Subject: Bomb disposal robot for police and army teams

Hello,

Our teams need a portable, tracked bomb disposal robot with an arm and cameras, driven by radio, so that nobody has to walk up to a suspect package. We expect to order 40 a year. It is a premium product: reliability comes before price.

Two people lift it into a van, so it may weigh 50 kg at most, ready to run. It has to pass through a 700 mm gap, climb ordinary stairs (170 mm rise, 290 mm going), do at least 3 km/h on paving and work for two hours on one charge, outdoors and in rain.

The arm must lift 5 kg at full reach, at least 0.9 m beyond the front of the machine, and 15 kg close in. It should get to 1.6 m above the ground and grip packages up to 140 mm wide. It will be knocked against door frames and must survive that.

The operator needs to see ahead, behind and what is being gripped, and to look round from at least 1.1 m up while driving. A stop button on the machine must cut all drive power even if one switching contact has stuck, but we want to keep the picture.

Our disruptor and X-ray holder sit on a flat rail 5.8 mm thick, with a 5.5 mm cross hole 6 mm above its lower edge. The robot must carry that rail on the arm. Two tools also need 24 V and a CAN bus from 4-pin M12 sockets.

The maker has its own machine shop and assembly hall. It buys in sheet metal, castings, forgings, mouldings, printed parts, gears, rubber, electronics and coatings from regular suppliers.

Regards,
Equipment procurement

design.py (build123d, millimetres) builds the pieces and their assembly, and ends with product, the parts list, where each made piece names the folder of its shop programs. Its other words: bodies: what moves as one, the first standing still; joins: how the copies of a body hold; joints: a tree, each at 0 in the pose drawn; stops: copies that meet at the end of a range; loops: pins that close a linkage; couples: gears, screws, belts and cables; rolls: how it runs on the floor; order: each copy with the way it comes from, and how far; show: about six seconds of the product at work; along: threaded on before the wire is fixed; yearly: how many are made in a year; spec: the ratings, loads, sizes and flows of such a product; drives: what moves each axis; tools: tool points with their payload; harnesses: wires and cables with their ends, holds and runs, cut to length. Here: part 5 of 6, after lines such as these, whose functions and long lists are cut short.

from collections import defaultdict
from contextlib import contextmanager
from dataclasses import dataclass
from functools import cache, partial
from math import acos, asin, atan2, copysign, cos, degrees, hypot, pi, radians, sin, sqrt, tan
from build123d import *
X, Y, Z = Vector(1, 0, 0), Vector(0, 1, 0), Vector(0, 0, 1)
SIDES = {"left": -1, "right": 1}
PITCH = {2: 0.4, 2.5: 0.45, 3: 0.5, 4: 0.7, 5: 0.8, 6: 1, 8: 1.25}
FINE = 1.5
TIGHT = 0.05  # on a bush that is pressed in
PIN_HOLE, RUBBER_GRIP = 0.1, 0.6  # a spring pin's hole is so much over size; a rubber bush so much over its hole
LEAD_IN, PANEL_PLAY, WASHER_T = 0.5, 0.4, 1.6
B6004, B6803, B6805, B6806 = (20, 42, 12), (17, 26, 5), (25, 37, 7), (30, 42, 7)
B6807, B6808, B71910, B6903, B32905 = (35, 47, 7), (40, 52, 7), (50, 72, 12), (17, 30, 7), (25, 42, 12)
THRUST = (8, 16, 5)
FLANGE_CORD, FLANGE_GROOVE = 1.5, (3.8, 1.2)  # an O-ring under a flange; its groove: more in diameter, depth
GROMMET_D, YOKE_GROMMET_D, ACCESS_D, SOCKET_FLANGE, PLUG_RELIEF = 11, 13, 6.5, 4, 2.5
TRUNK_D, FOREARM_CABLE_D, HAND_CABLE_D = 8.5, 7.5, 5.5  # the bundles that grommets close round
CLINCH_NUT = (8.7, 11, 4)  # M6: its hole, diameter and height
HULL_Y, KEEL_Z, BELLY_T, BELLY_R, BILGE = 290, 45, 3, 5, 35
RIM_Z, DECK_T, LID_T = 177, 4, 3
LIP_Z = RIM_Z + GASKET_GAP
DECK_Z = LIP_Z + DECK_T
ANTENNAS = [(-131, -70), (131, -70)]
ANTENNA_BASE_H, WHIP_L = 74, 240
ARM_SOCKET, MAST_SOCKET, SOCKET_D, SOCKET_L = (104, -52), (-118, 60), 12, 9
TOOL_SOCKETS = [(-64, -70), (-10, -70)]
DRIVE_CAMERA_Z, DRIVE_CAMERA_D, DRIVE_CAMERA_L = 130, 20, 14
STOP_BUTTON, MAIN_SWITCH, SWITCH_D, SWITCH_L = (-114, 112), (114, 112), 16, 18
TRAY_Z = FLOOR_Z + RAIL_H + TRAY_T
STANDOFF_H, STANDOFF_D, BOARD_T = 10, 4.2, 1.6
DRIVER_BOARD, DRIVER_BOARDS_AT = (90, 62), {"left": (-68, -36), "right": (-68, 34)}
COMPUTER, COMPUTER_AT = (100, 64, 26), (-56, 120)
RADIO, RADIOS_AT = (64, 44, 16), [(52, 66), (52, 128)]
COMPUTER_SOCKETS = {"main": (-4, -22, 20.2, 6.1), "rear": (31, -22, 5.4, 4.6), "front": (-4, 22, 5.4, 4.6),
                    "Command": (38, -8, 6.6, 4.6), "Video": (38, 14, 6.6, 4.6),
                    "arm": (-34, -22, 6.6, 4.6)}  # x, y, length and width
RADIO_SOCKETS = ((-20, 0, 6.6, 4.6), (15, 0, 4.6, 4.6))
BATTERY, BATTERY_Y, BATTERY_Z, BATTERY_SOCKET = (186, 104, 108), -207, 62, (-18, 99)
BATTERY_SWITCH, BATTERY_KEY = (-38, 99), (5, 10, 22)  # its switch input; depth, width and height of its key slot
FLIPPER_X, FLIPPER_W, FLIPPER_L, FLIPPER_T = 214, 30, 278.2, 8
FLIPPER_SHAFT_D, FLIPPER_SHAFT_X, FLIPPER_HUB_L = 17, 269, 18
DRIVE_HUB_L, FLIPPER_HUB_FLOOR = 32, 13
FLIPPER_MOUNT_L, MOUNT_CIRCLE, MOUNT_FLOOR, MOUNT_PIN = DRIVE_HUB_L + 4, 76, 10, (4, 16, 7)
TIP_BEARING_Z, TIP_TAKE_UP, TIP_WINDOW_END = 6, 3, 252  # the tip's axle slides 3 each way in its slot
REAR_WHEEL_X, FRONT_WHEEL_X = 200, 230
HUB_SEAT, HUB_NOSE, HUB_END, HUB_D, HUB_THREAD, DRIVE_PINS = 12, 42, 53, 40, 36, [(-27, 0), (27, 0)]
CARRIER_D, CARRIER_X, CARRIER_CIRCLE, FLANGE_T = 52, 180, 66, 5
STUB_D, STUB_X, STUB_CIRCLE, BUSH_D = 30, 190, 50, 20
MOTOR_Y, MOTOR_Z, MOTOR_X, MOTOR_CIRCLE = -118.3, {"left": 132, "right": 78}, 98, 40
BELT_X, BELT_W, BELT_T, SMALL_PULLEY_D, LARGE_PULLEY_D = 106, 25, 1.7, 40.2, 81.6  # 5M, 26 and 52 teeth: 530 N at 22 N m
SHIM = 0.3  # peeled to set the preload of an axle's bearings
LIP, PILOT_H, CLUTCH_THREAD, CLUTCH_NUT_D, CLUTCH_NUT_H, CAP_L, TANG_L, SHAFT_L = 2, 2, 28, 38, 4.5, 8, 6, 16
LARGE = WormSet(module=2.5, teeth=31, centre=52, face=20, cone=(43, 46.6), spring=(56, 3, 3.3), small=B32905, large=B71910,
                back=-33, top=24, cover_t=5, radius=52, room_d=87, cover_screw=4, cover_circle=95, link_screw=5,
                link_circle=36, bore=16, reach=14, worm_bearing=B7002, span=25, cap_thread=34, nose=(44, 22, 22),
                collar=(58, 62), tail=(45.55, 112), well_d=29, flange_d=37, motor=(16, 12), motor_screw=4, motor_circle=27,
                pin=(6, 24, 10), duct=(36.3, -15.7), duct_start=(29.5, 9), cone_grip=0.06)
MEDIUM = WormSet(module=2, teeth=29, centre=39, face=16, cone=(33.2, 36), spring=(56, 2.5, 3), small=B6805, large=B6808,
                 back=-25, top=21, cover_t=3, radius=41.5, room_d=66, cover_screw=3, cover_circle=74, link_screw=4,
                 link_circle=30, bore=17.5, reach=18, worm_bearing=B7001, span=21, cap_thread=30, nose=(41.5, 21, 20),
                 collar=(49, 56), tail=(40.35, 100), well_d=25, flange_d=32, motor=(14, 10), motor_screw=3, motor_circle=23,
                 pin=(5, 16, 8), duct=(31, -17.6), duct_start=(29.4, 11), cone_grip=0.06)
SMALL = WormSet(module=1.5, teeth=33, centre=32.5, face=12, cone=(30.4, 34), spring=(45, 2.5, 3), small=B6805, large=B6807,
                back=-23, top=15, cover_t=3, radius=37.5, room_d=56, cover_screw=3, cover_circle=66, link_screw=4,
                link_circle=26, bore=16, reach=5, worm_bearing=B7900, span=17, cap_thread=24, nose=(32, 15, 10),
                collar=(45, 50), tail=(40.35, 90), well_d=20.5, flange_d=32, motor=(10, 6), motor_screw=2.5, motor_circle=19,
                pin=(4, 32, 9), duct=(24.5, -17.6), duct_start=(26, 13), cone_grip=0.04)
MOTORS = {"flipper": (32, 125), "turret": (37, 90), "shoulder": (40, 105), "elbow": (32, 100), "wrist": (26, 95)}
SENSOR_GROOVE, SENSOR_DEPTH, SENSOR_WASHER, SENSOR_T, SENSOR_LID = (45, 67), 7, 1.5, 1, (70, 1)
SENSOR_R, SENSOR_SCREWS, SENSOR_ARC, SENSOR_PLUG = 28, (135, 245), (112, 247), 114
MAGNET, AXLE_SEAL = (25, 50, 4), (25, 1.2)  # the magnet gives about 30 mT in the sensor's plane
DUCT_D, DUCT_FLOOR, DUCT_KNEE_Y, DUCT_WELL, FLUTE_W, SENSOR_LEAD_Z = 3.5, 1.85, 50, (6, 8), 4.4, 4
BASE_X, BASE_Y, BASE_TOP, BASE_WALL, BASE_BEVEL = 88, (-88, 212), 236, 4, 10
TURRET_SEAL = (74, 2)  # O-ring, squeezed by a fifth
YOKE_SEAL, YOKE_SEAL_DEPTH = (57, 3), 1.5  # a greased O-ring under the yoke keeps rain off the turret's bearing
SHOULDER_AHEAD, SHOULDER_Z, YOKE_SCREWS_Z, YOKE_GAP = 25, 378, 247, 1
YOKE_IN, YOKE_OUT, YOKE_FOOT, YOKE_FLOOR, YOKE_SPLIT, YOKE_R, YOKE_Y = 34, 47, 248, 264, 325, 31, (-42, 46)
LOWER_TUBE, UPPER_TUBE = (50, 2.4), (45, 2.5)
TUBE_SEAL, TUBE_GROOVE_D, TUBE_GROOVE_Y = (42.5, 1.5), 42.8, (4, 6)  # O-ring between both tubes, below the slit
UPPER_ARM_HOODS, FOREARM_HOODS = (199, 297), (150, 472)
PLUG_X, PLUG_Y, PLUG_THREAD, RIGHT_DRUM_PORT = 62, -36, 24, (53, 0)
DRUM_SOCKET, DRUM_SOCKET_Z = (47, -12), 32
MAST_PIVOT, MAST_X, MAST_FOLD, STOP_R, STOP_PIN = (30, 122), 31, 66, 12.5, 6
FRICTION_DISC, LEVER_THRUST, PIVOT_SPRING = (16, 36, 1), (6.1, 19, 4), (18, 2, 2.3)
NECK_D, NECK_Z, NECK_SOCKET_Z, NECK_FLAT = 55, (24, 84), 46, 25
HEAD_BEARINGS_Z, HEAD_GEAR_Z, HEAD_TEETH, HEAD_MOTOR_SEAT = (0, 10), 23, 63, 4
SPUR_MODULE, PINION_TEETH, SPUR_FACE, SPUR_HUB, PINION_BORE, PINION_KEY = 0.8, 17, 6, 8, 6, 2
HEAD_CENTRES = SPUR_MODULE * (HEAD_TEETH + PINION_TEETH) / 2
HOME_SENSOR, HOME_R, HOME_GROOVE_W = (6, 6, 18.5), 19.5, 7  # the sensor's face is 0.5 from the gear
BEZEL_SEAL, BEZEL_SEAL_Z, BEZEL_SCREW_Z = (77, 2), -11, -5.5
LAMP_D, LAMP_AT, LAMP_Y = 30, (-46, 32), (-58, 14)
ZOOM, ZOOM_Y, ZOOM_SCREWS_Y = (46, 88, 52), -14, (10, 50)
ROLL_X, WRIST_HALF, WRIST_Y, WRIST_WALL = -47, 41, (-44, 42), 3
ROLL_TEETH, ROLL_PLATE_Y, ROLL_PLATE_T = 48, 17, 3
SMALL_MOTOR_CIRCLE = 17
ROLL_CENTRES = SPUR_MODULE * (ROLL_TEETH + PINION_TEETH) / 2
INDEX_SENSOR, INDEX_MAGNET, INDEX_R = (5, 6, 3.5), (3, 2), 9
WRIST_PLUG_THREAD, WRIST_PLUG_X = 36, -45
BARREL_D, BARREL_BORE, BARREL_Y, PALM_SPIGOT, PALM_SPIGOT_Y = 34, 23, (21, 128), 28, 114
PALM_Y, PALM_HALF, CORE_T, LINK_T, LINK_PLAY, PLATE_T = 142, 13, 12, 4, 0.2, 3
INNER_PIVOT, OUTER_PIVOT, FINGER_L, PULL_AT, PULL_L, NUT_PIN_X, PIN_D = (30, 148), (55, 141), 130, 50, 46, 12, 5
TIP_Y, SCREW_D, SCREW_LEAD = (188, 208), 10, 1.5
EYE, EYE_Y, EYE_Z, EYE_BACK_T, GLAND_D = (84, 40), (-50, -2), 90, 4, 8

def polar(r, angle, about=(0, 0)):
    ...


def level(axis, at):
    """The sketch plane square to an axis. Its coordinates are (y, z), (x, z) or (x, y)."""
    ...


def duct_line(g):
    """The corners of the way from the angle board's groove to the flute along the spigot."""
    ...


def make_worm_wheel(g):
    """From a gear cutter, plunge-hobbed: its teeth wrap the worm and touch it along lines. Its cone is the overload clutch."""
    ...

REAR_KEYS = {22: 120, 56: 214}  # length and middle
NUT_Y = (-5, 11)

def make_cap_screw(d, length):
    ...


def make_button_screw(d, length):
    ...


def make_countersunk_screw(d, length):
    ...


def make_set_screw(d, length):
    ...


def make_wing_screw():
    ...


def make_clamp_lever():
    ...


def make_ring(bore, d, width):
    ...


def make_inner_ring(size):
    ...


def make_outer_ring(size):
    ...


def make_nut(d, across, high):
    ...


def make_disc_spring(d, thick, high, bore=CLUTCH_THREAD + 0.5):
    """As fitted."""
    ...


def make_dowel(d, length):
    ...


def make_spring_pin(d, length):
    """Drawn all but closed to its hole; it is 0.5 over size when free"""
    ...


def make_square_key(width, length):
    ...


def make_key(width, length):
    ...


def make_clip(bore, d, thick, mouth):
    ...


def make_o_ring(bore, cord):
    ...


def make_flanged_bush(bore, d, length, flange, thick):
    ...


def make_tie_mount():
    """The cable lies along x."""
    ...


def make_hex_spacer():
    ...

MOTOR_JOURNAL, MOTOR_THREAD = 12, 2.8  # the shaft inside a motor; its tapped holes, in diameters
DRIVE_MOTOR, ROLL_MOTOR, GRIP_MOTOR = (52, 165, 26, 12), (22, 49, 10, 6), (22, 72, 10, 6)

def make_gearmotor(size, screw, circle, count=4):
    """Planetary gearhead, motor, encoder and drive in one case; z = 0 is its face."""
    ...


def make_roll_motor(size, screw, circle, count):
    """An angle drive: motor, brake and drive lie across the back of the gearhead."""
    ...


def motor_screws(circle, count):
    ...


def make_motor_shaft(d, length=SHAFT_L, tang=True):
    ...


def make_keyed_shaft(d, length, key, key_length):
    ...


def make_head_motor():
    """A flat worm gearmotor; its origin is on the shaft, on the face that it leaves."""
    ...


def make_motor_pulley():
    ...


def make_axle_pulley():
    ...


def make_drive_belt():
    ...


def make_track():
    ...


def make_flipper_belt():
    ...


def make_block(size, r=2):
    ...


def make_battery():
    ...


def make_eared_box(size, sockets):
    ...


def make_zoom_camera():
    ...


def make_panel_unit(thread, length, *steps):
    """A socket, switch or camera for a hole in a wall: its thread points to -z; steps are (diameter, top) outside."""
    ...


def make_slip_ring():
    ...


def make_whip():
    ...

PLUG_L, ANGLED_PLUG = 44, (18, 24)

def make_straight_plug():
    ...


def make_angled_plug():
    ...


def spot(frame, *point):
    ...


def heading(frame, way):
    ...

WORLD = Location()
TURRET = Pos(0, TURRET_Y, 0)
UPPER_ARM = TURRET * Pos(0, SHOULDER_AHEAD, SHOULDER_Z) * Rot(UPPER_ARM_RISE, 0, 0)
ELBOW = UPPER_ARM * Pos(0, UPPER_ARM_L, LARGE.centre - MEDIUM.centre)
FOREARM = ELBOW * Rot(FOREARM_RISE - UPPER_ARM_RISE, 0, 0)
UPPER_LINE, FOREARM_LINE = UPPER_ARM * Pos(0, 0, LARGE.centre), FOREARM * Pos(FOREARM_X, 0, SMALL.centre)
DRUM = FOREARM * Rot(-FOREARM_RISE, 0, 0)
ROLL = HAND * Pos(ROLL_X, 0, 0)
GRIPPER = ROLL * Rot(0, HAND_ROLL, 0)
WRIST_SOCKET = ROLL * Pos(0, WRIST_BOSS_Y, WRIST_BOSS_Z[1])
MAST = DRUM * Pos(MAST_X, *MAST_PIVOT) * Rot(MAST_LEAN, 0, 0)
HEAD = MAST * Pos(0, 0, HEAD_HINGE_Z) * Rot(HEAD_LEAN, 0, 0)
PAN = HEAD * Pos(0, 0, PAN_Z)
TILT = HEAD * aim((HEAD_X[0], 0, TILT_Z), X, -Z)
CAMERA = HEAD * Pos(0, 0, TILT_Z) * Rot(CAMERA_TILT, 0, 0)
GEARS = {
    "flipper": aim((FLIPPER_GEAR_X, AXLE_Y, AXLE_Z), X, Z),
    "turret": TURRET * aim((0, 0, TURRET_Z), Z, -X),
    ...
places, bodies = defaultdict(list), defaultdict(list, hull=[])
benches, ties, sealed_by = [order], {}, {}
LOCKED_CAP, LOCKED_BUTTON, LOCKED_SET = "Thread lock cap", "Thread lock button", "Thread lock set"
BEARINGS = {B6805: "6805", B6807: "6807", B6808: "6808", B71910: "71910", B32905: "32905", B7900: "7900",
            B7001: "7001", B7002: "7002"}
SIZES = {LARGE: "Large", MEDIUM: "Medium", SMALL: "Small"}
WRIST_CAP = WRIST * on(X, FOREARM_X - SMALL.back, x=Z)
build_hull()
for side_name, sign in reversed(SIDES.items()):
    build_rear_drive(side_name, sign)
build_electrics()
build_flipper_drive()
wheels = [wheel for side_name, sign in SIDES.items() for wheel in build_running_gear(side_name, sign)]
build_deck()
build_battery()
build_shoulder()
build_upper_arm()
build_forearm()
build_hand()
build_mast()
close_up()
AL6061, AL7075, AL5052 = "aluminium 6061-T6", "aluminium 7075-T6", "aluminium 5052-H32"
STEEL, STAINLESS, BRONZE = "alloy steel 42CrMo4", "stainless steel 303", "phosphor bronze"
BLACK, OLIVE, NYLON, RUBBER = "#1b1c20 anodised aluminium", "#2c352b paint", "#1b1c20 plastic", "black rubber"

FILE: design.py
MADE = {
    (AL6061, OLIVE): ["Left hull side", "Right hull side", "End bar", "Middle bar", "Tray rail", "Deck", "Battery lid"],
    (AL5052, OLIVE): ["Belly"],
    (AL5052, "aluminium"): ["Tray", "Roll plate"],
    (AL6061, BLACK): [
        "Arm base", "Latch bar", "Motor bracket", "Rear carrier", "Rear pulley", "Rear hub", "Front hub",
        "Wheel nut", "Flipper gear mount", "Sensor lid", "Shoulder spacer", "Lower arm tube", "Upper arm tube",
        "Forearm tube", "Arm clamp", "Right drum", "Left drum", "Drum cap", "Drum plug", "Tool clamp", "Mast link",
        "Mast foot", "Lower mast tube", "Upper mast tube", "Mast collar", "Mast top", "Neck", "Head spindle", "Pan case",
        "Pan lid", "Tilt case", "Tilt cover", "Camera bezel", "Wrist disc", "Wrist body", "Wrist plug", "Wrist nose",
        "Wrist cap", "Wrist back", "Wrist hatch", "Wheel rim",
        "Palm plate", "Camera post", "Wrist camera case", "Wrist camera back", "Link spacer",
        *[f"{size} {what}" for size in SIZES.values() for what in ("cover", "worm cap", "motor flange")]],
    (AL7075, BLACK): [
        "Front stub", "Flipper hub", "Flipper drive hub", "Flipper arm", "Tip axle", "Yoke", "Yoke cheek", "Forearm root",
        "Barrel", "Palm", "Palm tip", "Inner finger link", "Outer finger link", "Pull link", "Jaw",
        *[f"{size} housing" for size in SIZES.values()]],
    (STEEL, "blackened steel"): ["Lead screw", "Clutch nut", *[f"{size} axle" for size in SIZES.values()]],
    (STEEL, "steel"): ["Pinion", "Roll gear", *[f"{size} worm" for size in SIZES.values()]],
    (STAINLESS, "stainless steel"): ["Finger pin"],
    ("stainless steel 420", "stainless steel"): ["Flipper shaft"],
    ("phenolic laminate", "#3a2a20 plastic"): ["Friction disc"],
    (BRONZE, "bronze"): ["Grip nut"],
    (AL7075, "hard anodised aluminium"): ["Head gear", "Rear axle"],
    ("PA12", NYLON): ["Battery cradle", "Tip roller", "Track guard", "Camera shell", "Slip ring driver", "Front pulley",
                      "Upper arm hood", "Forearm hood"],
    ("rubber NR", RUBBER): ["Tyre"],
    ("rubber EPDM", RUBBER): ["Jaw pad", "Nut pad", "Drum gasket", "Tilt gasket", "Wrist camera gasket"],
    ("foam", "black foam"): ["Hull gasket", "Base gasket", "Battery pad"],
    ("FR4", "green plastic"): ["Power board", "Driver board", "Angle board"],
}
pieces = {name: {"folder": name.lower().replace(" ", "_"), "material": material, "finish": finish}
          for (material, finish), names in MADE.items() for name in names}


def thread(male, d, pitch, start, end, axis=Z, at=(0, 0)):
    ends = [list(level(axis, v).from_local_coords(at)) for v in (start, end)]
    return {"male": male, "d": d, "pitch": pitch, "from": ends[0], "to": ends[1]}


THREADS = {
    "Rear hub": [thread(True, HUB_THREAD, FINE, REAR_WHEEL_X + HUB_END, REAR_WHEEL_X + HUB_NOSE - 1.5)],
    "Front hub": [thread(True, HUB_THREAD, FINE, FRONT_WHEEL_X + HUB_END, FRONT_WHEEL_X + HUB_NOSE - 1.5)],
    "Clutch nut": [thread(False, CLUTCH_THREAD, FINE, 0, CLUTCH_NUT_H)],
    "Wheel nut": [thread(False, HUB_THREAD, FINE, 0, 14)],
    "Drum plug": [thread(True, PLUG_THREAD, FINE, -8, -PLUG_RELIEF)],
    "Right drum": [thread(False, PLUG_THREAD, FINE, PLUG_Y, -27, Y, (PLUG_X, 0))],
    "Wrist plug": [thread(True, WRIST_PLUG_THREAD, FINE, -7, -PLUG_RELIEF)],
    "Wrist body": [thread(False, WRIST_PLUG_THREAD, FINE, WRIST_PLUG_X, WRIST_WALL - WRIST_HALF, X)],
    "Lead screw": [thread(True, SCREW_D, SCREW_LEAD, TIP_Y[0], PALM_Y)],
    "Grip nut": [thread(False, SCREW_D, SCREW_LEAD, *NUT_Y, Y)],
}
for gear_size, label in SIZES.items():
    cap_floor = 3 - gear_size.span - gear_size.worm_bearing[2]
    worm_at = (-gear_size.centre if gear_size is SMALL else gear_size.centre, 0)
    THREADS[f"{label} worm cap"] = [thread(True, gear_size.cap_thread, FINE, 0, CAP_L)]
    THREADS[f"{label} housing"] = [thread(False, gear_size.cap_thread, FINE, -gear_size.nose[0], cap_floor, Y, worm_at)]
    THREADS[f"{label} axle"] = [thread(True, CLUTCH_THREAD, FINE, gear_size.back + LIP + gear_size.small[2],
                                       -gear_size.face / 2 - 0.5)]
for label, cut in THREADS.items():
    pieces[label]["threads"] = cut

bought = {}


def buy(name, label, make, *sizes, **more):
    """Lists a bought piece, with the function and the sizes that draw it."""
    pieces[name] = {"bought": label, **more}
    bought[name] = partial(make, *sizes)


def buy_gearmotor(name, label, grams, size, screw, circle, count, shaft, make=make_gearmotor):
    tapped = [thread(False, screw, PITCH[screw], 0, -MOTOR_THREAD * screw, at=point) for point in motor_screws(circle, count)]
    buy(f"{name} gearmotor", label, make, size, screw, circle, count, grams=grams, threads=tapped, **BRIGHT)
    buy(f"{name} gearmotor shaft", label, *shaft, **BRIGHT)


def buy_panel_unit(name, label, d, length, *steps, studs=(), **more):
    buy(name, label, make_panel_unit, d, length, *steps, threads=[thread(True, d, 1, 0, -length), *studs], **more)


BRIGHT = {"material": "steel", "finish": "steel"}
INOX = {"material": "stainless steel 304", "finish": "stainless steel"}
HARD_INOX = {"material": "stainless steel 420", "finish": "stainless steel"}
NICKEL = {"material": "brass", "finish": "nickel"}
PLASTIC = {"material": "PA6", "finish": "black plastic"}
SOFT = {"material": "rubber EPDM", "finish": RUBBER}
CASED = {"material": "aluminium", "finish": "aluminium"}
BELTING = {"material": "TPU", "finish": "#b09c68 rubber"}
GLASS = {"material": "glass", "finish": "clear"}
SCREWS = {"Cap": ("ISO4762", make_cap_screw), "Button": ("ISO7380", make_button_screw),
          "Countersunk": ("ISO10642", make_countersunk_screw), "Set": ("ISO4026", make_set_screw)}
SCREWS |= {LOCKED_CAP: SCREWS["Cap"], LOCKED_BUTTON: SCREWS["Button"], LOCKED_SET: SCREWS["Set"]}

def buy_hardware():
    for name in places:
        kind, found, size = name.partition(" screw M")
        if found:
            buy(name, f"{SCREWS[kind][0]} M{size}", SCREWS[kind][1], *map(float, size.split("x")), **INOX)
    buy("Stop pin", f"hardened dowel pin ISO 8734 {STOP_PIN}x12", make_dowel, STOP_PIN, 12, **HARD_INOX)
    buy("Dowel 5x24", f"ISO2338 {PIN_D}x24", make_dowel, PIN_D, 24, **INOX)
    buy("Dowel 6x16", "ISO2338 6x16", make_dowel, 6, 16, **INOX)
    for d, length, *_ in ((6, 20), MOUNT_PIN, *(g.pin for g in SIZES)):
        buy(f"Spring pin {d}x{length}", f"slotted spring pin ISO 8752 {d}x{length}", make_spring_pin, d, length, **HARD_INOX)
    for length in REAR_KEYS:
        buy(f"Key 6x{length}", f"parallel key DIN 6885 A 6x6x{length}", make_key, 6, length, **BRIGHT)
    for length in (FLIPPER_HUB_L, DRIVE_HUB_L):
        buy(f"Key 5x{length}", f"parallel key DIN 6885 B 5x5x{length}", make_square_key, 5, length, **BRIGHT)
    for d, across in ((SOCKET_D, 15), (SWITCH_D, 19), (DRIVE_CAMERA_D, 24)):
        buy(f"Panel nut M{d}", f"panel nut M{d}x1", make_nut, d, across, 3, threads=[thread(False, d, 1, 0, 3)], **NICKEL)
    buy("Clinch nut", "CLINCH M6", make_flanged_bush, 6, CLINCH_NUT[0], 0.9, *CLINCH_NUT[1:], **INOX)
    buy("Washer M5", "ISO7089 M5", make_ring, 5.3, 10, 1, **INOX)
    buy("Washer M8", "washer ISO 7093 8.4x24x2", make_ring, 8.4, 24, 2, **INOX)
    buy("Pivot spring", "conical spring washer DIN 6796 8.4x18x2, 2.6 high when free", make_disc_spring, *PIVOT_SPRING, 8.4,
        material="stainless spring steel 301", finish="stainless steel")
    buy("Lever bearing", "needle thrust bearing AXK 0619 with both washers", make_ring, *LEVER_THRUST, **HARD_INOX)
    buy("Large washer", "washer 6.4x24x2", make_ring, 6.4, 24, 2, **INOX)
    buy("Small washer", "washer 6.4x20x2", make_ring, 6.4, 20, 2, **INOX)
    buy("Washer", "ISO7089 M6", make_ring, 6.4, 12, WASHER_T, **INOX)
    buy("Sealing washer", "bonded seal M6, 6.7x11x1", make_ring, 6.7, 11, 1, **INOX)
    buy("Bearing spacer", "spacer sleeve 20x25x20", make_ring, B6004[0] + 0.1, 25, 20, **CASED)
    buy("Shaft spacer", "laminated shim washer 17x21x3", make_ring, FLIPPER_SHAFT_D + 0.1, 21, 3, **INOX)  # sets the end play
    buy("Tip spacer", "spacer ring 17x21x2", make_ring, B6903[0] + 0.1, 21, TIP_BEARING_Z - FLIPPER_T / 2, **INOX)
    buy("Board washer", "nylon spacer 2.2x4.5x1.5", make_ring, 2.2, 4.5, SENSOR_WASHER, **PLASTIC)
    buy("Circlip", "circlip DIN 471 30x1.5", make_clip, 28.6, 33.6, 1.5, 4, flexible=True, material="stainless spring steel 301")
    buy("Spindle circlip", "circlip DIN 471 17x1", make_clip, 16.2, 20.6, 1, 3, flexible=True, material="stainless spring steel 301")
    buy("E-clip", "DIN6799 4", make_clip, 4, 9, 0.7, 3.3, **INOX)
    buy("Standoff", f"STANDOFF M3x{STANDOFF_H}", make_ring, 3, STANDOFF_D, STANDOFF_H)
    buy("Insert", "INSERT M3x5", make_ring, 3, 4, -5)
    post = WRIST_Y[1] - ROLL_PLATE_Y
    buy("Hex spacer", f"hex spacer M3x{post}, male-female", make_hex_spacer,
        threads=[thread(True, 3, 0.5, 0, -6), thread(False, 3, 0.5, post, post - 8)], **NICKEL)
    buy("Wing screw", "T-handle screw M6x20", make_wing_screw, threads=[thread(True, 6, 1, 0, -20)], **INOX)
    buy("Clamp lever", "adjustable clamp lever with screw M6x30", make_clamp_lever, threads=[thread(True, 6, 1, 0, -30)],
        material="zinc", finish="#aab6c4 paint", grams=55)
    buy("Flipper bush", "flanged polymer bush 17x20x15", make_flanged_bush, FLIPPER_SHAFT_D + 0.1 + TIGHT, BUSH_D + TIGHT, 15,
        26, 1.8, material="acetal (POM)", finish="grey plastic")
    buy("Shoulder bush", "bronze bush 25x28x8", make_ring, LARGE.small[0] + 0.08, 28 + TIGHT, 8,
        material=BRONZE, finish="bronze")
    for name, hole, bore in (("Yoke grommet", YOKE_GROMMET_D, 10), ("Drum grommet", GROMMET_D, FOREARM_CABLE_D),
                             ("Trunk grommet", GROMMET_D, TRUNK_D), ("Wrist grommet", GROMMET_D, HAND_CABLE_D)):
        buy(name, f"rubber cable bush {hole}x{bore}", make_flanged_bush, bore, hole + RUBBER_GRIP, 4, hole + 3, 2, **SOFT)
    for name, hole, bore in (("Cable seal", SMALL.bore, HAND_CABLE_D), ("Elbow cable seal", MEDIUM.bore, TRUNK_D)):
        buy(name, f"rubber cable seal {hole}x{bore}", make_flanged_bush, bore, hole + 2 * RUBBER_GRIP, 4, hole + 2, 1, **SOFT)
    buy("Tie mount", "adhesive cable tie mount 10x7", make_tie_mount, **PLASTIC)
    buy("Blanking plug", "rubber blanking plug 6", make_flanged_bush, 0, ACCESS_D + RUBBER_GRIP, 2.5, 9, 1, **SOFT)
    buy("Cable gland", "miniature cable gland M8x1", make_flanged_bush, 4.2, GLAND_D, 5, 13, 12,
        threads=[thread(True, GLAND_D, 1, 0, -5)], **NICKEL)


def buy_drive_parts():
    # The 6805 is open, as it runs in a gear's grease behind the axle's O-ring.
    for size, number in {**BEARINGS, B6806: "6806", B6004: "6004", B6803: "6803", B6903: "6903"}.items():
        kind = {"7": "sealed angular contact ball", "6": "sealed deep groove ball", "3": "tapered roller"}[number[0]]
        label = f"BEARING {number}" if size == B6805 else "{} bearing {}, {}x{}x{}".format(kind, number, *size)
        buy(f"Bearing {number} inner", label, make_inner_ring, size, **BRIGHT)
        buy(f"Bearing {number} outer", label, make_outer_ring, size, **BRIGHT)
    for part, bore in (("seat", THRUST[0] + 0.2), ("runner", THRUST[0])):
        buy(f"Thrust bearing {part}", "thrust ball bearing F8-16M", make_ring, bore, THRUST[1] - (part == "runner") * 0.2,
            THRUST[2] / 2 - 0.02, **BRIGHT)
    for g, size in SIZES.items():
        buy(f"{size} worm wheel", f"throated worm wheel DIN 3975, spun-cast CuSn12Ni, module {g.module}, {g.teeth} teeth, taper bore",
            make_worm_wheel, g, material=BRONZE, finish="bronze")
        # Those of 56 are stock sizes; that of 45 is made to order.
        buy(f"{size} clutch spring", "disc spring {}x28.5x{}".format(*g.spring), make_disc_spring, *g.spring,
            material="spring steel", finish="blackened steel")
        shim = (g.large[1] - 4, g.large[1] - 0.2, SHIM)
        buy(f"{size} shim", "laminated shim washer {}x{}x{}".format(*shim), make_ring, *shim, **INOX)
    seals = {"Turret": TURRET_SEAL, "Bezel": BEZEL_SEAL, "Shaft": (FLIPPER_SHAFT_D, 1.8), "Axle": AXLE_SEAL,
             "Yoke": YOKE_SEAL, "Tube": TUBE_SEAL}
    seals |= {f"Flange {d}": (d, FLANGE_CORD) for d in (SOCKET_D, SWITCH_D, DRIVE_CAMERA_D, STUB_D, CARRIER_D)}
    for name, (bore, cord) in (seals | {size: (g.room_d - 3, 1.5) for g, size in SIZES.items()}).items():
        buy(f"{name} O-ring", f"ORING {bore:g}x{cord:g}", make_o_ring, bore, cord, material="rubber NBR")
    servo = "brushless servo gearmotor 24 V {} W, planetary {}:1, {} N m, with {}encoder and CAN drive"
    # At a friction of 0.1, the large, medium and small worm gears multiply torque by 14.6, 14.0 and 15.7.
    for name, g, grams, *rating in (("flipper", MEDIUM, 560, 120, 62, 8), ("turret", LARGE, 480, 50, 58, 3.5),
                                    ("shoulder", LARGE, 760, 120, 111, 12), ("elbow", MEDIUM, 460, 70, 83, 6.2),
                                    ("wrist", SMALL, 260, 35, 44, 1.9)):
        buy_gearmotor(name.capitalize(), servo.format(*rating, "brake, "), grams, MOTORS[name] + g.motor, g.motor_screw,
                      g.motor_circle, 4, (make_motor_shaft, g.motor[1]))
    buy_gearmotor("Roll", "right-angle " + servo.format(20, 212, 3, "brake, "), 190, ROLL_MOTOR, 2, SMALL_MOTOR_CIRCLE, 2,
                  (make_keyed_shaft, PINION_BORE, 13, PINION_KEY, SPUR_FACE), make_roll_motor)
    buy_gearmotor("Grip", servo.format(40, 62, 2.6, ""), 150, GRIP_MOTOR, 2, SMALL_MOTOR_CIRCLE, 2,
                  (make_motor_shaft, GRIP_MOTOR[3]))
    buy_gearmotor("Drive", "DC motor 24 V 250 W with planetary gearhead 33:1, 11.5 N m, encoder, suppressor and brake", 1600,
                  DRIVE_MOTOR, 5, MOTOR_CIRCLE, 4, (make_keyed_shaft, DRIVE_MOTOR[3], BELT_X - MOTOR_X + BELT_W, 4, 22))
    label = "worm servo gearmotor 24 V 5 W, 216:1, 0.6 N m, with encoder and CAN drive"
    buy("Head gearmotor", label, make_head_motor, grams=70, **CASED)
    buy("Head gearmotor shaft", label, make_keyed_shaft, PINION_BORE, SPUR_FACE + 1, PINION_KEY, SPUR_FACE, **BRIGHT)
    buy("Motor pulley", "toothed pulley 26-5M-25, GT profile, with keyway", make_motor_pulley, **CASED)
    buy("Axle pulley", "toothed pulley 52-5M-25, GT profile, with keyway", make_axle_pulley, **CASED)
    buy("Drive belt", "high-torque toothed belt 400-5M-25, GT profile", make_drive_belt, material="rubber CR", finish=RUBBER)
    buy("Track", "toothed belt 50 T20/1360 with notched guide rib and welded cleats", make_track, **BELTING)
    buy("Flipper belt", "toothed belt 30 T20/960 with notched guide rib and welded cleats", make_flipper_belt, **BELTING)


def buy_electrics():
    buy("Battery", "lithium-ion battery 24 V 20 Ah with protection board, switch input, 30 A fuse and thermistor", make_battery,
        grams=2600, material="ABS V0", finish="#24406e plastic")
    buy("Computer", "embedded computer 12 V 8 W with CAN, tilt sensor and four differential video inputs", make_eared_box,
        COMPUTER, tuple(COMPUTER_SOCKETS.values()), grams=220, **CASED)
    buy("Command radio", "radio modem 12 V 3 W with SMA socket", make_eared_box, RADIO, RADIO_SOCKETS, grams=80, **CASED)
    buy("Video radio", "video transmitter 12 V 6 W with SMA socket", make_eared_box, RADIO, RADIO_SOCKETS, grams=80, **CASED)
    buy("Zoom camera", "zoom block camera 24 V 4 W with CAN control", make_zoom_camera, grams=230, **PLASTIC,
        threads=[thread(False, 3, PITCH[3], -ZOOM[2] / 2, 6 - ZOOM[2] / 2, at=(0, y)) for y in ZOOM_SCREWS_Y])
    buy("Wrist camera", "wide-angle camera module with LED lamps, 24 V 2 W", make_block, (62, 20, 18), 8, grams=25, **PLASTIC)
    buy("Lamp", "sealed LED spot lamp 24 V 2 W", make_ring, 0, LAMP_D - 6, 25, grams=22, **CASED)
    buy("Camera window", "glass disc 60x3", make_ring, 0, 60, 3, **GLASS)
    buy("Wrist camera window", "glass pane 70x24x2", make_block, (70, 24, 2), 12, **GLASS)
    buy("Reflector", "self-adhesive reflector 46x9", make_block, (46, 9, 2), 1, material="acrylic", finish="#9db8dc plastic")
    buy("Ring magnet", "NdFeB ring magnet 25x50x4, magnetised across", make_ring, MAGNET[0] + 0.1, *MAGNET[1:], grams=44,
        material="steel", finish="nickel")
    buy("Index magnet", "MAGNET 3x2", make_ring, 0, *INDEX_MAGNET)
    buy("Index sensor", "potted Hall switch 5 V, with leads", make_block, INDEX_SENSOR, 0.5, grams=1, **PLASTIC)
    buy("Home sensor", "miniature inductive switch 5 V, range 2 mm, with leads", make_block, HOME_SENSOR, 0.5, grams=3, **PLASTIC)
    ring = "capsule slip ring 12.5, 6 ways of 2 A, with solder tags"
    buy("Slip ring", ring, make_slip_ring, grams=10, **PLASTIC)
    buy("Slip ring rotor", ring, make_motor_shaft, 5, 13, False, **PLASTIC)
    buy_panel_unit("Driving camera", "sealed driving camera with infrared lamps, M20, 12 V 2 W", DRIVE_CAMERA_D,
                   DRIVE_CAMERA_L, (28, 6),
                   (16, 8), grams=35, **PLASTIC)
    buy_panel_unit("Stop button", "emergency stop button 16 mm, two NC contacts linked in series, 24 V 3 A, IP67", SWITCH_D,
                   SWITCH_L, (20, 5), (12, 9), (24, 17), grams=18, material="PA6", finish="#a8241c plastic")
    buy_panel_unit("Main switch", "rotary switch 16 mm, 24 V 3 A, IP67", SWITCH_D, SWITCH_L, (24, 4), (18, 14), grams=40,
                   **PLASTIC)
    for name, kind in (("Socket", "12 pins"), ("Power socket", "power, L-coded, 5 pins of 16 A")):
        buy_panel_unit(name, f"panel socket M12 {kind}, with solder cups", SOCKET_D, SOCKET_L, (17, SOCKET_FLANGE),
                       (SOCKET_D, SOCKET_FLANGE + 9), studs=[thread(True, SOCKET_D, 1, SOCKET_FLANGE, SOCKET_FLANGE + 9)],
                       grams=15, **NICKEL)
    buy_panel_unit("Tool socket", "panel socket M12, 4 pins, with leads and cap", SOCKET_D, 7, (20, 4), (16, 9), (19, 16),
                   (19, 25), grams=28, **NICKEL)
    buy_panel_unit("Antenna base", "sprung antenna mount, 50 ohm, with coax lead", SOCKET_D, DECK_T, (24, 40), (22, 46),
                   (24, ANTENNA_BASE_H), (10, ANTENNA_BASE_H + 10), grams=90,
                   studs=[thread(True, 10, 1, ANTENNA_BASE_H, ANTENNA_BASE_H + 10)], **PLASTIC)
    buy("Antenna", "whip antenna, 50 ohm", make_whip, grams=45, threads=[thread(False, 10, 1, 0, 11)], **PLASTIC)
    for name, label, make in (("Power plug", "straight plug M12 power, L-coded, 5 pins of 16 A", make_straight_plug),
                              ("Straight plug", "straight plug M12, 12 pins", make_straight_plug),
                              ("Angled plug", "angled plug M12, 12 pins", make_angled_plug)):
        buy(name, label, make, grams=22, threads=[thread(False, SOCKET_D, 1, 0, 10)], **PLASTIC)


buy_hardware()
buy_drive_parts()
buy_electrics()


# ---------------------------------------------------------------- Wiring
# The main switch turns the battery's own cut-out on. Battery 24 V, 30 A fuse -> power board, whose rails and fuses are:
#   LEFT, RIGHT  24 V 15 A   behind the contactors: driver boards -> drive motors, brakes and encoders
#   ARM          24 V 15 A   behind the contactors: shoulder, elbow and wrist motors, 225 W, 11 A together
#   FLIPPER      24 V 7.5 A  behind the contactors: flipper motor, 5.9 A
#   TURRET       24 V 4 A    behind the contactors: turret motor, 2.5 A
#   HAND         24 V 4 A    behind the contactors: roll motor, and through the slip ring the grip motor, 2.9 A together
#   HEAD         24 V 1 A    behind the contactors: pan and tilt motors
#   TOOL         24 V 2 A    behind the contactors: tool sockets
#   CAMERA       24 V 1 A    mast and wrist cameras, lamp; they return by the camera cable, not with the arm's motors
#   AUX          24 V 3 A    inside the hull only: stop circuit, 12 V converter
#   +12V         12 V 2 A    computer, and through it both radios and both driving cameras
# Each servo gearmotor has its own drive on the CAN bus, which lifts its brake and reads its angle board or home sensor.
# The arm's two video signals reach the computer's differential inputs, each by a twisted pair of its own.
# The stop button or the computer's watchdog drops both contactors; the spring brakes then hold.
# The button's two contacts are linked in series, so that one which sticks can't hold the contactors in.

harnesses = []
SENSOR, HOME = ("+5V", "GND", "ANGLE"), ("+5V", "GND", "HOME")
COLOURS = {"GND": "black", "CANH": "white", "CANL": "blue", "AUX": "orange", "CAMERA": "orange", "ANGLE": "green",
           "HOME": "green", "ENABLE": "violet", "RUN": "brown", "SENSE": "grey", "HAND": "brown", "ENC_A": "green",
           "ENC_B": "grey", "BRAKE": "brown", "STOP": "brown", "MOTOR_B": "blue", "TX": "green", "RX": "grey"}
AMPS = {"BAT": 25, "LEFT": 10, "RIGHT": 10, "MOTOR_A": 10, "MOTOR_B": 10, "ARM": 11, "FLIPPER": 5.9, "TURRET": 2.5, "HAND": 2.9,
        "HEAD": 0.4, "TOOL": 1.5, "CAMERA": 0.35, "AUX": 0.1, "+12V": 0.6, "BRAKE": 0.4, "BRAKE_SUPPLY": 0.4}
ARM_AMPS = {"shoulder": 5.9, "elbow": 3.4, "wrist": 1.7}
# Free lengths of an angle board's lead: to the flute, to the motor's can, to the motor's back
SENSOR_LEADS = {"flipper": (140, 71, 122), "turret": (150, 77, 90), "shoulder": (150, 76, 108), "elbow": (140, 71, 98),
                "wrist": (112, 67, 92)}
LABELLED = {"keyed": "a printed sleeve names its socket"}


def bus(rail):
    return (rail, "CANH", "GND", "CANL")


def picture(camera):
    return (f"{camera}_VIDEO", f"{camera}_RETURN")


def colour(net):
    return "yellow" if "VIDEO" in net else "grey" if "RETURN" in net else COLOURS.get(net, "red")


def socket(board, ref, *nets, **more):
    return {"board": board, "ref": ref, **LABELLED, **more}, nets


def terminal(copy, by, frame, at, out, row, *nets, **more):
    return {"on": copy, "by": by, "at": spot(frame, *at), "out": heading(frame, out), "row": heading(frame, row), **more}, nets


def hold(frame, at, along, **how):
    return {**how, "at": spot(frame, *at), "along": heading(frame, along)}


def cores(wires):
    return [[net, a.split(".")[1], b.split(".")[1], colour(net), load] for net, a, b, _, load in wires]


def harness(name, after, ends, runs, holds=None, chains=None, power="AWG22", signal="AWG26", amps=None, cable=None, light=None,
            pairs=(), jackets=None):
    """ends give their nets in the order of their pins. Along each chain of ends, every net is wired from end to end.

    light is the wire for supplies under 4 A. pairs lists the kind, diameter and two nets of each cable among the wires.
    jackets gives the kind and diameter of the cable that holds all wires between two ends.
    A chain that ends at one of the arm's joints carries that joint's current only.
    """
    wires = []
    for chain in chains or [list(ends)]:
        nets = list(dict.fromkeys(net for end in chain for net in ends[end][1]))
        rails = AMPS | (amps or {}) | ({"ARM": ARM_AMPS[chain[-1]]} if chain[-1] in ARM_AMPS else {})
        for net in nets:
            stations = [end for end in chain if net in ends[end][1]]
            for k, pair in enumerate(zip(stations, stations[1:]), 1):
                fed = {other for end in stations[k:] for other in ends[end][1]} if net == "GND" else {net}
                fed &= {other for end in chain[:chain.index(pair[1])] for other in ends[end][1]}
                load = round(sum(rails.get(other, 0) for other in fed - {"BRAKE"} or fed), 2) or 0.05
                size = signal if load <= 0.5 else light if light and load < 4 else power
                wires.append([net, *(f"{end}.{ends[end][1].index(net) + 1}" for end in pair),
                              f"{'AWG28 PTFE' if 'sensor' in chain else size} {colour(net)}", load])
    passed = [stop for run in runs for stop in (run["via"] if isinstance(run, dict) else run)]
    made = {"name": name, "after": after, "ends": {end: how for end, (how, _) in ends.items()}, "runs": runs,
            "holds": {key: tie for key, tie in ties.items() if key in passed} | (holds or {})}
    if cable:
        made["cables"] = [{"kind": cable[0], "d": cable[1], **dict(zip(("from", "to"), ends)),
                           **({"cores": cores(wires)} if wires else {})}]
    else:
        for (start, end), (kind, d) in (jackets or {}).items():
            inside = [wire for wire in wires if wire[1].startswith(f"{start}.") and wire[2].startswith(f"{end}.")]
            wires = [wire for wire in wires if wire not in inside]
            made.setdefault("cables", []).append({"kind": kind, "d": d, "from": start, "to": end, "cores": cores(inside)})
        for kind, d, nets in pairs:
            for twins in zip(*([wire for wire in wires if wire[0] == net] for net in nets)):
                made.setdefault("cables", []).append(
                    {"kind": kind, "d": d, "from": twins[0][1].split(".")[0], "to": twins[0][2].split(".")[0], "cores": cores(twins)})
        made["wires"] = [wire for wire in wires if not any(wire[0] in nets for _, _, nets in pairs)]
    harnesses.append(made)


def sleeved(*via):
    return {"via": list(via), "cover": "sleeve"}


def twisted(*via):
    return {"via": list(via), "cover": "twisted"}


def servo_ends(joint, g, number, rail, side=1):
    """The lead at the back of a worm gear's motor, for supply, bus and sensor, and the socket of its angle board."""
    back = (side * g.centre, g.tail[1] + MOTORS[joint][1], 0)
    return {"motor": terminal(f"{joint.capitalize()} gearmotor-1", "lead", GEARS[joint], back, Y, X, *bus(rail), *SENSOR[::2],
                              pitch=1.8),
            "sensor": socket(f"Angle board-{number}", "J1", *SENSOR, fitted_in_place=True, after=f"Angle board-{number}")}


def sensor_lead(joint, g, number, side=1):
    """Run and holds of an angle board's lead: round its groove, through the duct and along the motor to its back."""
    frame, (d, length), (_, _, _, housing, _) = GEARS[joint], MOTORS[joint], sealed_by[joint]
    (x, z), (inner, outer), high, back = g.duct, SENSOR_GROOVE, g.back + SENSOR_LEAD_Z, g.tail[1] + length
    if side > 0:  # it turns back into the duct
        groove = [(*polar(inner / 2 + 2, angle), high) for angle in range(85, -20, -20)]
        groove += [(*polar(SENSOR_R, -25), high), (*polar(outer / 2 - 2.5, -14), high + 1)]
    else:
        groove = [(*polar(SENSOR_R - 2, angle), high) for angle in range(-90, 1, 18)]
    start, knee = duct_line(g)[:2]
    duct = [tuple(start + (knee - start) * share) for share in ((0.3, 0.65, 1) if g is LARGE else (0.05, 0.5))]
    u, v = polar(d / 2 + 1, degrees(atan2(z, x - g.centre)), (g.centre, 0))
    early = {"after": f"Angle board-{number}"}
    holds = {"flute": hold(frame, (side * (x + 0.6), g.collar[1] + 10, z + 0.6), Y, by="glue", on=housing, **early),
             "can": hold(frame, (side * u, g.tail[1] + 35, v), Y, by="tape", on=f"{joint.capitalize()} gearmotor-1", **early)}
    first, loop = (way(frame, *[(side * p[0], *p[1:]) for p in points])
                   for points in (groove + duct, [(u, back, v), ((u + g.centre) / 2, back + 11, v / 2)]))
    lengths = SENSOR_LEADS[joint]
    return ["sensor", lengths[0], *first, "flute", lengths[1], "can", lengths[2], *loop, "motor"], holds


def way(frame, *points):
    return [spot(frame, *point) for point in points]


POWER, TRAY = "Power board-1", Pos(0, 0, TRAY_Z)
OPEN_HULL, OPEN_HATCH = "Hull gasket-1", "Base gasket-1"


def computer_socket(name, by, *nets):
    at = (*COMPUTER_SOCKETS[name][:2], COMPUTER[2])
    return terminal("Computer-1", by, TRAY * Pos(*COMPUTER_AT), at, Z, X, *nets, **LABELLED)


def wire_hull():
    rear = SWITCH_L - HULL_Y
    pack = partial(terminal, "Battery-1", after="Battery-1")
    pack_end = Pos(BATTERY[0] / 2, BATTERY_Y, BATTERY_Z)
    harness("Battery lead", "@flipper shaft",
            {"battery": pack("XT60", pack_end, (0, *BATTERY_SOCKET), X, Y, "GND", "BAT"), "board": socket(POWER, "J1", "GND", "BAT")},
            [["battery", 155, [122, -205, 161], [120, -160, 155], "mains", 95, [100, -57, 135], "board"]], power="AWG12 silicone")
    harness("Main switch", "@flipper shaft",
            {"switch": terminal("Main switch-1", "solder", WORLD, (MAIN_SWITCH[0], rear, MAIN_SWITCH[1]), Y, X, "ON", "GND",
                                pitch=6, after="Main switch-1"),
             "battery": pack("JST XH 2", pack_end, (0, *BATTERY_SWITCH), X, Y, "ON", "GND")},
            [["switch", 45, [114, -267, 128], "stern", 70, [116, -262, 163], "battery"]])
    eye = ("+12V", "GND", "VIDEO")
    harness("Rear panel", "@flipper shaft",
            {"button": terminal("Stop button-1", "solder", WORLD, (STOP_BUTTON[0], rear, STOP_BUTTON[1]), Y, X, "AUX",
                                "STOP", pitch=6),
             "board": socket(POWER, "J2", "AUX", "STOP"),
             "camera": terminal("Driving camera-1", "lead", WORLD, (0, DRIVE_CAMERA_L - HULL_Y, DRIVE_CAMERA_Z), Y, Z, *eye,
                                pitch=1.5),
             "computer": computer_socket("rear", "JST GH 3", *eye)},
            [["button", 85, [-100, -262, 130], "left", 122, "back"], ["camera", 95, [14, -254, 138], "back"],
             ["back", 155, [118, -275, 158], [130, -240, 171], "corner", 150, [131, -140, 158], "side"],
             ["side", 100, [112, -28, 120], "board"], ["side", 136, "wall", 190, [90, 97, 100], [0, 97, 115], "computer"]],
            chains=[["button", "board"], ["camera", "computer"]], amps={"+12V": 0.2},
            jackets={("button", "board"): ("2x0.14 PTFE cable", 2.2), ("camera", "computer"): EYE_CABLE})
    harness("Front camera", "@flipper shaft",
            {"camera": terminal("Driving camera-2", "lead", WORLD, (0, HULL_Y - DRIVE_CAMERA_L, DRIVE_CAMERA_Z), -Y, X, *eye,
                                pitch=1.5),
             "computer": computer_socket("front", "JST GH 3", *eye)},
            [["camera", 180, [-30, 215, 134], [-58, 160, 122], "computer"]], amps={"+12V": 0.2}, cable=EYE_CABLE)
    lines = ("+12V", "GND", "CANH", "CANL", "ENABLE", "RUN", "SENSE")
    harness("Computer", "@tray", {"board": socket(POWER, "J9", *lines), "computer": computer_socket("main", "JST XH 7", *lines)},
            [["board", 150, [0, 35, 112], [-50, 88, 120], "computer"]], amps={"+12V": 1.8}, cable=("7x0.25 cable", 5.2))
    for n, (name, at, nets, lead, coax) in enumerate((
            ("Video", RADIOS_AT[1], ("+12V", "GND", "VIDEO", "AUDIO"), 85,
             [335, [50, 112, 122], [-60, 10, 145], [-125, -55, 150]]),
            ("Command", RADIOS_AT[0], ("+12V", "GND", "TX", "RX"), 100, [220, [68, 45, 118], [118, -20, 125], [126, -64, 140]]))):
        radio, frame = f"{name} radio-1", TRAY * Pos(*at, RADIO[2])
        harness(f"{name} radio", "@tray",
                {"computer": computer_socket(name, "JST GH 4", *nets),
                 "radio": terminal(radio, "JST GH 4", frame, RADIO_SOCKETS[0][:2], Z, X, *nets, **LABELLED)},
                [sleeved("computer", lead, [5, (at[1] + 120) / 2, 110], "radio")], amps={"+12V": 0.5})
        harness(f"{name} antenna", OPEN_HULL,
                {"radio": terminal(radio, "SMA", frame, RADIO_SOCKETS[1][:2], Z, X, **LABELLED),
                 "antenna": terminal(f"Antenna base-{n + 1}", "lead", WORLD, (*ANTENNAS[n], LIP_Z), -Z, Y)},
                [["radio", *coax, "antenna"]], cable=("coax RG316", 2.5))
    feedback = ("+3V3", "GND", "ENC_A", "ENC_B", "BRAKE_SUPPLY", "BRAKE")
    leads = {"left": (100, [250, [88, -95, 140], [40, -80, 140], [-55, -50, 130]],
                      [200, [84, -100, 122], [40, -84, 120], [-35, -68, 108]]),
             "right": (130, [220, [-90, -100, 88], [-90, -60, 116], [-76, 15, 128]],
                       [220, [-100, -108, 72], [-82, -70, 110], [-55, -8, 112]])}
    for n, (name, s) in enumerate(SIDES.items(), 1):
        driver, motor, y = f"Driver board-{n}", f"Drive gearmotor-{3 - n}", DRIVER_BOARDS_AT[name][1]
        back, (supply, winding, encoder) = Pos(s * (MOTOR_X - DRIVE_MOTOR[1]), MOTOR_Y, MOTOR_Z[name]), leads[name]
        harness(f"{name.capitalize()} driver supply", "@tray",
                {"board": socket(POWER, f"J{2 + n}", "GND", name.upper()), "driver": socket(driver, "J1", "GND", name.upper())},
                [["board", supply, [-20, y / 2 - 10, 122], "driver"]], power="AWG16 silicone")
        harnesses[-1]["wires"][1][0] += ">+24V"
        harness(f"{name.capitalize()} drive motor", "@tray",
                {"motor": terminal(motor, "lead", back, (0, 0, 8), -s * X, Z, "MOTOR_A", "MOTOR_B", pitch=4),
                 "driver": socket(driver, "J2", "MOTOR_A", "MOTOR_B")},
                [twisted("motor", *winding, "driver")], power="AWG16 silicone")
        harness(f"{name.capitalize()} encoder and brake", "@tray",
                {"motor": terminal(motor, "lead", back, (0, 0, -8), -s * X, Z, *feedback, pitch=1.5),
                 "driver": socket(driver, "J4", *feedback)},
                [["motor", *encoder, "driver"]], cable=("6x0.14 cable", 4.5))
    pair = ("CANH", "CANL", "GND")
    harness("Drive bus", "@tray", {"board": socket(POWER, "J10", *pair), "first": socket("Driver board-2", "J3", *pair),
                                   "second": socket("Driver board-1", "J3", *pair)},
            [twisted("board", 210, [10, 55, 100], [-50, 76, 102], [-100, 55, 102], "first"),
             twisted("first", 100, [-110, 10, 104], "second")])
    for joint, g, n, ref, after, supply in (
            ("flipper", MEDIUM, 1, "J7", "@flipper shaft", [150, [85, -35, 125]]),
            ("turret", LARGE, 2, "J8", OPEN_HATCH, [250, [-46, -77, 186], [-10, -50, 152], [30, -8, 122]])):
        lead, holds = sensor_lead(joint, g, n)
        harness(joint.capitalize(), after,
                {"board": socket(POWER, ref, *bus(joint.upper())), **servo_ends(joint, g, n, joint.upper())},
                [sleeved("motor", *supply, "board"), lead], holds,
                [["board", "motor"], ["sensor", "motor"]], power="AWG18 PTFE", light="AWG20 PTFE", signal="AWG24 PTFE")
    harness("Arm socket", OPEN_HULL,
            {"socket": terminal("Power socket-1", "solder", WORLD, (*ARM_SOCKET, DECK_Z - SOCKET_L), -Z, X, *ARM_NETS, pitch=2.2),
             "supply": socket(POWER, "J5", "GND", "ARM"), "board": socket(POWER, "J12", "HAND", "CANH", "CANL")},
            [sleeved("socket", 90, "fork", 75, "supply"), ["fork", 80, "board"]], {"fork": hold(WORLD, (40, -35, 135), -X)},
            [["supply", "board", "socket"]], power="AWG16 PTFE", light="AWG22 PTFE", signal="AWG24 PTFE")
    harness("Camera socket", OPEN_HULL,
            {"socket": terminal("Socket-1", "solder", WORLD, (*MAST_SOCKET, DECK_Z - SOCKET_L), -Z, X, *CAMERA_NETS, pitch=1.2),
             "board": socket(POWER, "J6", *MAST_NETS[:5]), "computer": computer_socket("arm", "JST GH 4", *CAMERA_NETS[5:])},
            [sleeved("socket", 70, "fork", 120, "board"), ["fork", 70, "computer"]], {"fork": hold(WORLD, (-75, 60, 135), X)},
            power="AWG24 PTFE", signal="AWG24 PTFE", pairs=VIDEO_PAIRS)
    harness("Tool sockets", OPEN_HATCH,
            {"board": socket(POWER, "J11", *bus("TOOL")),
             **{name: terminal(f"Tool socket-{n + 1}", "lead", WORLD, (*TOOL_SOCKETS[n], BASE_TOP - 7), -Z, X, *bus("TOOL"),
                               pitch=1.5)
                for n, name in ((1, "first"), (0, "second"))}},
            [["board", 260, [35, 5, 145], [10, -60, 170], "first"], ["first", 75, [-37, -70, 214], "second"]],
            jackets={pair: ("2x2x0.25 PTFE cable", 3.6) for pair in (("board", "first"), ("first", "second"))})


# The plug pairs of the arm's motors lie in the tubes: frame, place, and the last step before that tube is closed
MOTOR_PLUGS = {"shoulder": (UPPER_LINE, (-13, 282, 2), "Arm clamp-1"), "elbow": (UPPER_LINE, (13, 268, 0), "Arm clamp-1"),
               "wrist": (FOREARM_LINE, (-11, 186, 4), "Forearm tube-1")}


def motor_plug(joint, out, **more):
    """One half of the latched pair between the arm's cable and a motor's lead."""
    line, at, _ = MOTOR_PLUGS[joint]
    return terminal("Forearm tube-1" if joint == "wrist" else "Lower arm tube-1", "Mini-Fit 2x2", line, at, -out * Y, X,
                    *bus("ARM"), fitted_in_place=True, **LABELLED, **more)


def wire_motors():
    """Each lead reaches out of its tube's open end; it is plugged there, and pushed back in as the tubes are joined."""
    for joint, g, n, side, pipe, length, points in (
            ("shoulder", LARGE, 3, 1, "Lower arm tube-1", 160,
             [(2, 240, 14), (2, 264, 18), (-5, 272, 18), (-11, 262, 16), (-13, 238, 13), (-15, 229, 5), (-15, 240, -2)]),
            ("elbow", MEDIUM, 4, 1, "@elbow gear", 135, [(3, 305, 12), (11, 275, 14), (13, 240, 14), (13, 231, 6)]),
            ("wrist", SMALL, 5, -1, "Forearm tube-1", 305,
             [(6, 330, 10), (8, 200, 13), (9, 155, 5), (8, 130, 2), (0, 121, 0), (-8, 130, 1)])):
        lead, holds = sensor_lead(joint, g, n, side)
        harness(f"{joint.capitalize()} motor", pipe,
                {"plug": motor_plug(joint, 1, mates=f"Arm.{joint}"), **servo_ends(joint, g, n, "ARM", side)},
                [sleeved("motor", length, *way(MOTOR_PLUGS[joint][0], *points), "plug"), lead], holds,
                [["plug", "motor"], ["sensor", "motor"]], "AWG16 PTFE", "AWG22 PTFE", {"ARM": ARM_AMPS[joint]})


def splice(body, frame, at):
    """Crimped and sleeved inside a tube, where the motors' branches leave the arm's cable."""
    return hold(frame, at, Y, by="splice", body=body, pitch=1.5), bus("ARM")

def wire_arm():
    axis, half = (SHOULDER_AHEAD, SHOULDER_Z), TRUNK_D / 2 + 0.3
    wired = {"fitted_in_place": True}
    ends = {"arm plug": terminal("Power socket-1", "M12 power 5", WORLD, (*ARM_SOCKET, PLUG_TOP), Z, X, *ARM_NETS,
                                 drawn="Power plug-1", **wired),
            "camera plug": terminal("Socket-1", "M12 12", WORLD, (*MAST_SOCKET, PLUG_TOP), Z, X, *CAMERA_NETS,
                                    drawn="Straight plug-2", **wired),
            **{joint: motor_plug(joint, -1, mates=f"{joint.capitalize()} motor.plug", after=after)
               for joint, (_, _, after) in MOTOR_PLUGS.items()},
            "arm splice": splice("upper arm", UPPER_LINE, (0, sum(UPPER_ARM_HOODS) / 2, -16)),
            "forearm splice": splice("forearm", FOREARM_LINE, (6, 215, -11)),
            "mast": terminal("Socket-2", "solder", DRUM, (*DRUM_SOCKET, DRUM_SOCKET_Z - SOCKET_L), -Z, Y, *MAST_NETS, pitch=1.5),
            "roll": terminal("Roll gearmotor-1", "Nano-Fit 2x2", ROLL_DRIVE, (0, 0, 0), Y, X, *bus("HAND"), **wired),
            "camera": camera_plug(1, mates="Wrist socket.plug", **wired)}
    holds = {"top": hold(UPPER_LINE, (0, 385, -UPPER_TUBE[0] / 2 - half), Y, tie="Upper arm tube-1"),
             "drum fork": hold(DRUM, (45, 0, 0), X)}
    runs = [sleeved("arm plug", 560, [102, -42, 325], [72, -10, 385], [34, 10, 340], [60, 30, 290], [88, 50, 330],
                    [50, 65, 345], [6, 80, 285], "yoke", 568,
                    *way(TURRET, (-12, 62, 278), (-62, 72, 298), (-84, 42, 340), (-70, *axis), (-YOKE_OUT, *axis),
                         (YOKE_OUT, *axis)),
                    *way(UPPER_ARM, (76, 14, 0), (76, 55, 4), (25, 90, 14)), "root", 82, "upper arm in", 53, "arm splice", 53,
                    "upper arm out", 92, "top", 290,
                    *way(ELBOW, (-35, -105, 5), (-88, -68, -25)), *way(FOREARM, (-98, 70, -22), (-76, 60, 0)), "duct", 130,
                    *way(FOREARM, (-54, 8, 0), (-40, 0, 0)), "drum seal", 8, "drum fork", 40, "drum port", 130,
                    *way(FOREARM, (50, 90, -14)), "forearm in", 68, "forearm splice", 260,
                    *way(FOREARM_LINE, (8.2, 385, -14.2), (8.2, 425, -14.2)), "forearm out", 73, "cap", 205,
                    *way(WRIST_CAP, *[(*polar(20, angle), 13) for angle in range(135, 376, 60)], (6, 13, 9), (0, 0, -2), (0, 0, -50)),
                    "seal"),
            sleeved("camera plug", 345, [-105, 50, 290], [-50, 40, 310], [-4, 95, 283], "yoke"),
            sleeved("arm splice", 115, *way(UPPER_LINE, (-6, 285, -13), (-7, 312, -13), (-9, 322, -5)), "shoulder"),
            sleeved("arm splice", 120, *way(UPPER_LINE, (4, 285, -15), (4, 308, -15), (9, 318, -7)), "elbow"),
            sleeved("forearm splice", 135, *way(FOREARM_LINE, (-2, 255, -14), (-7, 268, -5), (-10, 255, 5)), "wrist"),
            ["drum fork", 100, *way(DRUM, (62, 2, -6), (70, -6, -17), (56, -14, -15)), "mast"],
            ["seal", 85, *way(ROLL, (22, 12, -8), (24, 30, 0)), "roll"],
            ["seal", 45, "camera"]]
    chains = [["arm plug", "arm splice", "forearm splice", "roll"], ["arm splice", "shoulder"], ["arm splice", "elbow"],
              ["forearm splice", "wrist"], ["camera plug", "mast", "camera"]]
    harness("Arm", "Socket-3", ends, runs, holds, chains, "AWG16 silicone", "AWG26 silicone", light="AWG22 silicone",
            pairs=[*VIDEO_PAIRS, CAN_PAIR], jackets={("camera plug", "mast"): ("4x2x0.08 PTFE robot cable", 3.6)})


def camera_plug(out, **more):
    """One half of the pair between the arm's cable and the wrist's camera socket."""
    return terminal("Wrist body-1", "PicoBlade 4", ROLL, (14, -15, -14), out * Y, X, *EYE_NETS, **more)


def wire_hand():
    harness("Wrist socket", "Socket-3",
            {"plug": camera_plug(-1, mates="Arm.camera"),
             "socket": terminal("Socket-3", "lead", WRIST_SOCKET, (0, 0, -SOCKET_L), -Z, X, *EYE_NETS, pitch=2)},
            [["socket", 55, *way(ROLL, (1, -50, -2), (7, -35, -4), (12, -28, -8)), "plug"]], signal="AWG28 PTFE")
    harness("Roll drive", "Index sensor-1",
            {"motor": terminal("Roll gearmotor-1", "lead", ROLL, (11 - ROLL_CENTRES, -7, -2), X, Z, *bus("HAND"), pitch=1.5),
             "ring": terminal("Slip ring-1", "solder", ROLL, (0, 0, 0), -Y, Z, *bus("HAND"), pitch=2.5),
             "input": terminal("Roll gearmotor-1", "solder", ROLL_DRIVE, (10, 0, 0), Y, Z, *HOME, pitch=2),
             "sensor": terminal("Index sensor-1", "lead", ROLL, (INDEX_R + INDEX_SENSOR[0] / 2, ROLL_PLATE_Y + 1.5, 0), X, Z, *HOME,
                                pitch=1)},
            [["motor", 22, "ring"], ["sensor", 50, *way(ROLL, (26, 16, 0)), "input"]], chains=[["motor", "ring"], ["input", "sensor"]],
            power="AWG24 PTFE", signal="AWG28 PTFE", amps={"HAND": 2})
    rotor, back = ROLL_PLATE_Y - ROLL_PLATE_T + 13, PALM_SPIGOT_Y - GRIP_MOTOR[1]
    coil = [(x, rotor + 5 + k, z) for k in range(6) for x, z in [polar(8, 72 * k)]]
    harness("Gripper", "Slip ring-1",
            {"ring": terminal("Slip ring rotor-1", "solder", GRIPPER, (0, rotor, 0), Y, X, *bus("HAND"), pitch=1.2),
             "grip": terminal("Grip gearmotor-1", "lead", GRIPPER, (0, back, 0), -Y, X, *bus("HAND"), pitch=1.2)},
            [["ring", 66, *way(GRIPPER, *coil), "grip"]], power="AWG24 PTFE", signal="AWG28 PTFE", amps={"HAND": 2})
    harness("Wrist camera", "@wrist camera",
            {"plug": terminal("Socket-3", "M12 12", WRIST_SOCKET, (0, 0, SOCKET_FLANGE + PLUG_L), Z, X, *EYE_NETS,
                              drawn="Straight plug-1", fitted_in_place=True),
             "camera": terminal("Wrist camera-1", "lead", ROLL, (0, EYE_Y[1] - 22, EYE_Z), -Y, X, *EYE_NETS, pitch=1.2)},
            [["plug", 190, *way(ROLL, (10, -61, 92), (34, -68, 103), (44, -88, 102), (22, -102, 96), (2, -86, 91)), "gland", 34,
              "camera"]],
            {"gland": hold(ROLL, (0, EYE_Y[0] - EYE_BACK_T - 4, EYE_Z), Y, by="Cable gland-1")},
            cable=("2x2x0.14 screened PUR cable", 4))


def wire_mast():
    plug = (0, -NECK_FLAT - SOCKET_FLANGE - ANGLED_PLUG[0], NECK_SOCKET_Z - ANGLED_PLUG[1])
    foot = (DRUM_SOCKET[0], DRUM_SOCKET[1] - ANGLED_PLUG[1], DRUM_SOCKET_Z + SOCKET_FLANGE + ANGLED_PLUG[0])
    harness("Mast", "Angled plug-2",
            {"elbow": terminal("Socket-2", "M12 12", DRUM, foot, -Y, X, *MAST_NETS, drawn="Angled plug-1"),
             "head": terminal("Socket-4", "M12 12", HEAD, plug, -Z, X, *MAST_NETS, drawn="Angled plug-2")},
            [["elbow", 205, *way(DRUM, (44, -62, 80), (36, -30, 120)), "lower", 88, *way(MAST, (0, -26, 88)), "upper", 235,
              *way(MAST, (14, -40, 200)), "head"]],
            {"lower": hold(MAST, (0, -19, 45), Z, tie="Lower mast tube-1"),
             "upper": hold(MAST, (0, -17, 128), Z, tie="Upper mast tube-1")}, cable=("4x2x0.14 screened robot cable", 5.2))
    for n, (name, frame) in enumerate((("Pan", PAN), ("Tilt", TILT)), 1):
        harness(f"{name} home sensor", f"Home sensor-{n}",
                {"input": terminal(f"Head gearmotor-{n}", "solder", frame, (HEAD_CENTRES - 3, -13, 14), -Y, Z, *HOME, pitch=2),
                 "sensor": terminal(f"Home sensor-{n}", "lead", frame, (-HOME_R, -HOME_SENSOR[1] / 2, 9), -Y, Z, *HOME, pitch=1)},
                [["sensor", 65, *way(frame, (-14, -14, 9), (0, -20, 9), (20, -21, 12)), "input"]])
    can = (HEAD_CENTRES + 36, 0, HEAD_GEAR_Z - 1.5)
    coil = [(*polar(12, 150 + 60 * k), 67 + k) for k in range(11)]  # it takes up the pan's twist
    harness("Head", "Pan lid-1",
            {"socket": terminal("Socket-4", "solder", HEAD, (0, SOCKET_L - NECK_FLAT, NECK_SOCKET_Z), Y, X, *MAST_NETS, pitch=1.5,
                                after="Socket-4"),
             "pan": terminal("Head gearmotor-1", "solder", PAN, can, Z, X, *bus("HEAD"), pitch=2),
             "tilt": terminal("Head gearmotor-2", "solder", TILT, can, Z, X, *bus("HEAD"), pitch=2),
             "zoom": terminal("Zoom camera-1", "JST XH 6", CAMERA, (0, ZOOM_Y, 0), -Y, Z, *bus("CAMERA"), *picture("MAST")),
             "lamp": terminal("Lamp-1", "solder", CAMERA, (LAMP_AT[0], LAMP_Y[1] - 25, LAMP_AT[1]), -Y, Z, "CAMERA", "GND",
                              pitch=4)},
            [["socket", 36, "throat", 250, *way(HEAD, *coil, (0, 0, 84), (0, 0, 118), (10, 0, 128)), "lid", 30, "low", 60,
              *way(HEAD, (68, 0, 142)), "high", 22, "case", 182,
              *way(TILT, (10, 0, 40), (0, 0, 30), (0, 0, -7)), *way(CAMERA, (28, -16, 0), (28, -50, 0)), "shell", 95,
              *way(CAMERA, (-22, -52, -16)), "zoom"],
             ["low", 20, "pan"], ["high", 22, "tilt"],
             ["shell", 140, *way(CAMERA, (-22, -58, 8), (0, -48, 24), (-18, -40, 13), (-38, -40, 26)), "lamp"]],
            {"low": hold(HEAD, (64, 0, 126), X), "high": hold(HEAD, (80, 11, 178), Z)}, power="AWG26 PTFE", signal="AWG26 PTFE",
            pairs=VIDEO_PAIRS)


ARM_NETS, MAST_NETS = (*bus("ARM"), "HAND"), (*bus("HEAD"), "CAMERA", *picture("MAST"))
CAMERA_NETS, EYE_NETS = (*MAST_NETS, *picture("WRIST")), ("CAMERA", "GND", *picture("WRIST"))
VIDEO_PAIRS = [("2x0.08 twisted pair robot cable", 1.5, picture(camera)) for camera in ("MAST", "WRIST")]
EYE_CABLE = ("3x0.14 screened PTFE cable", 2.7)
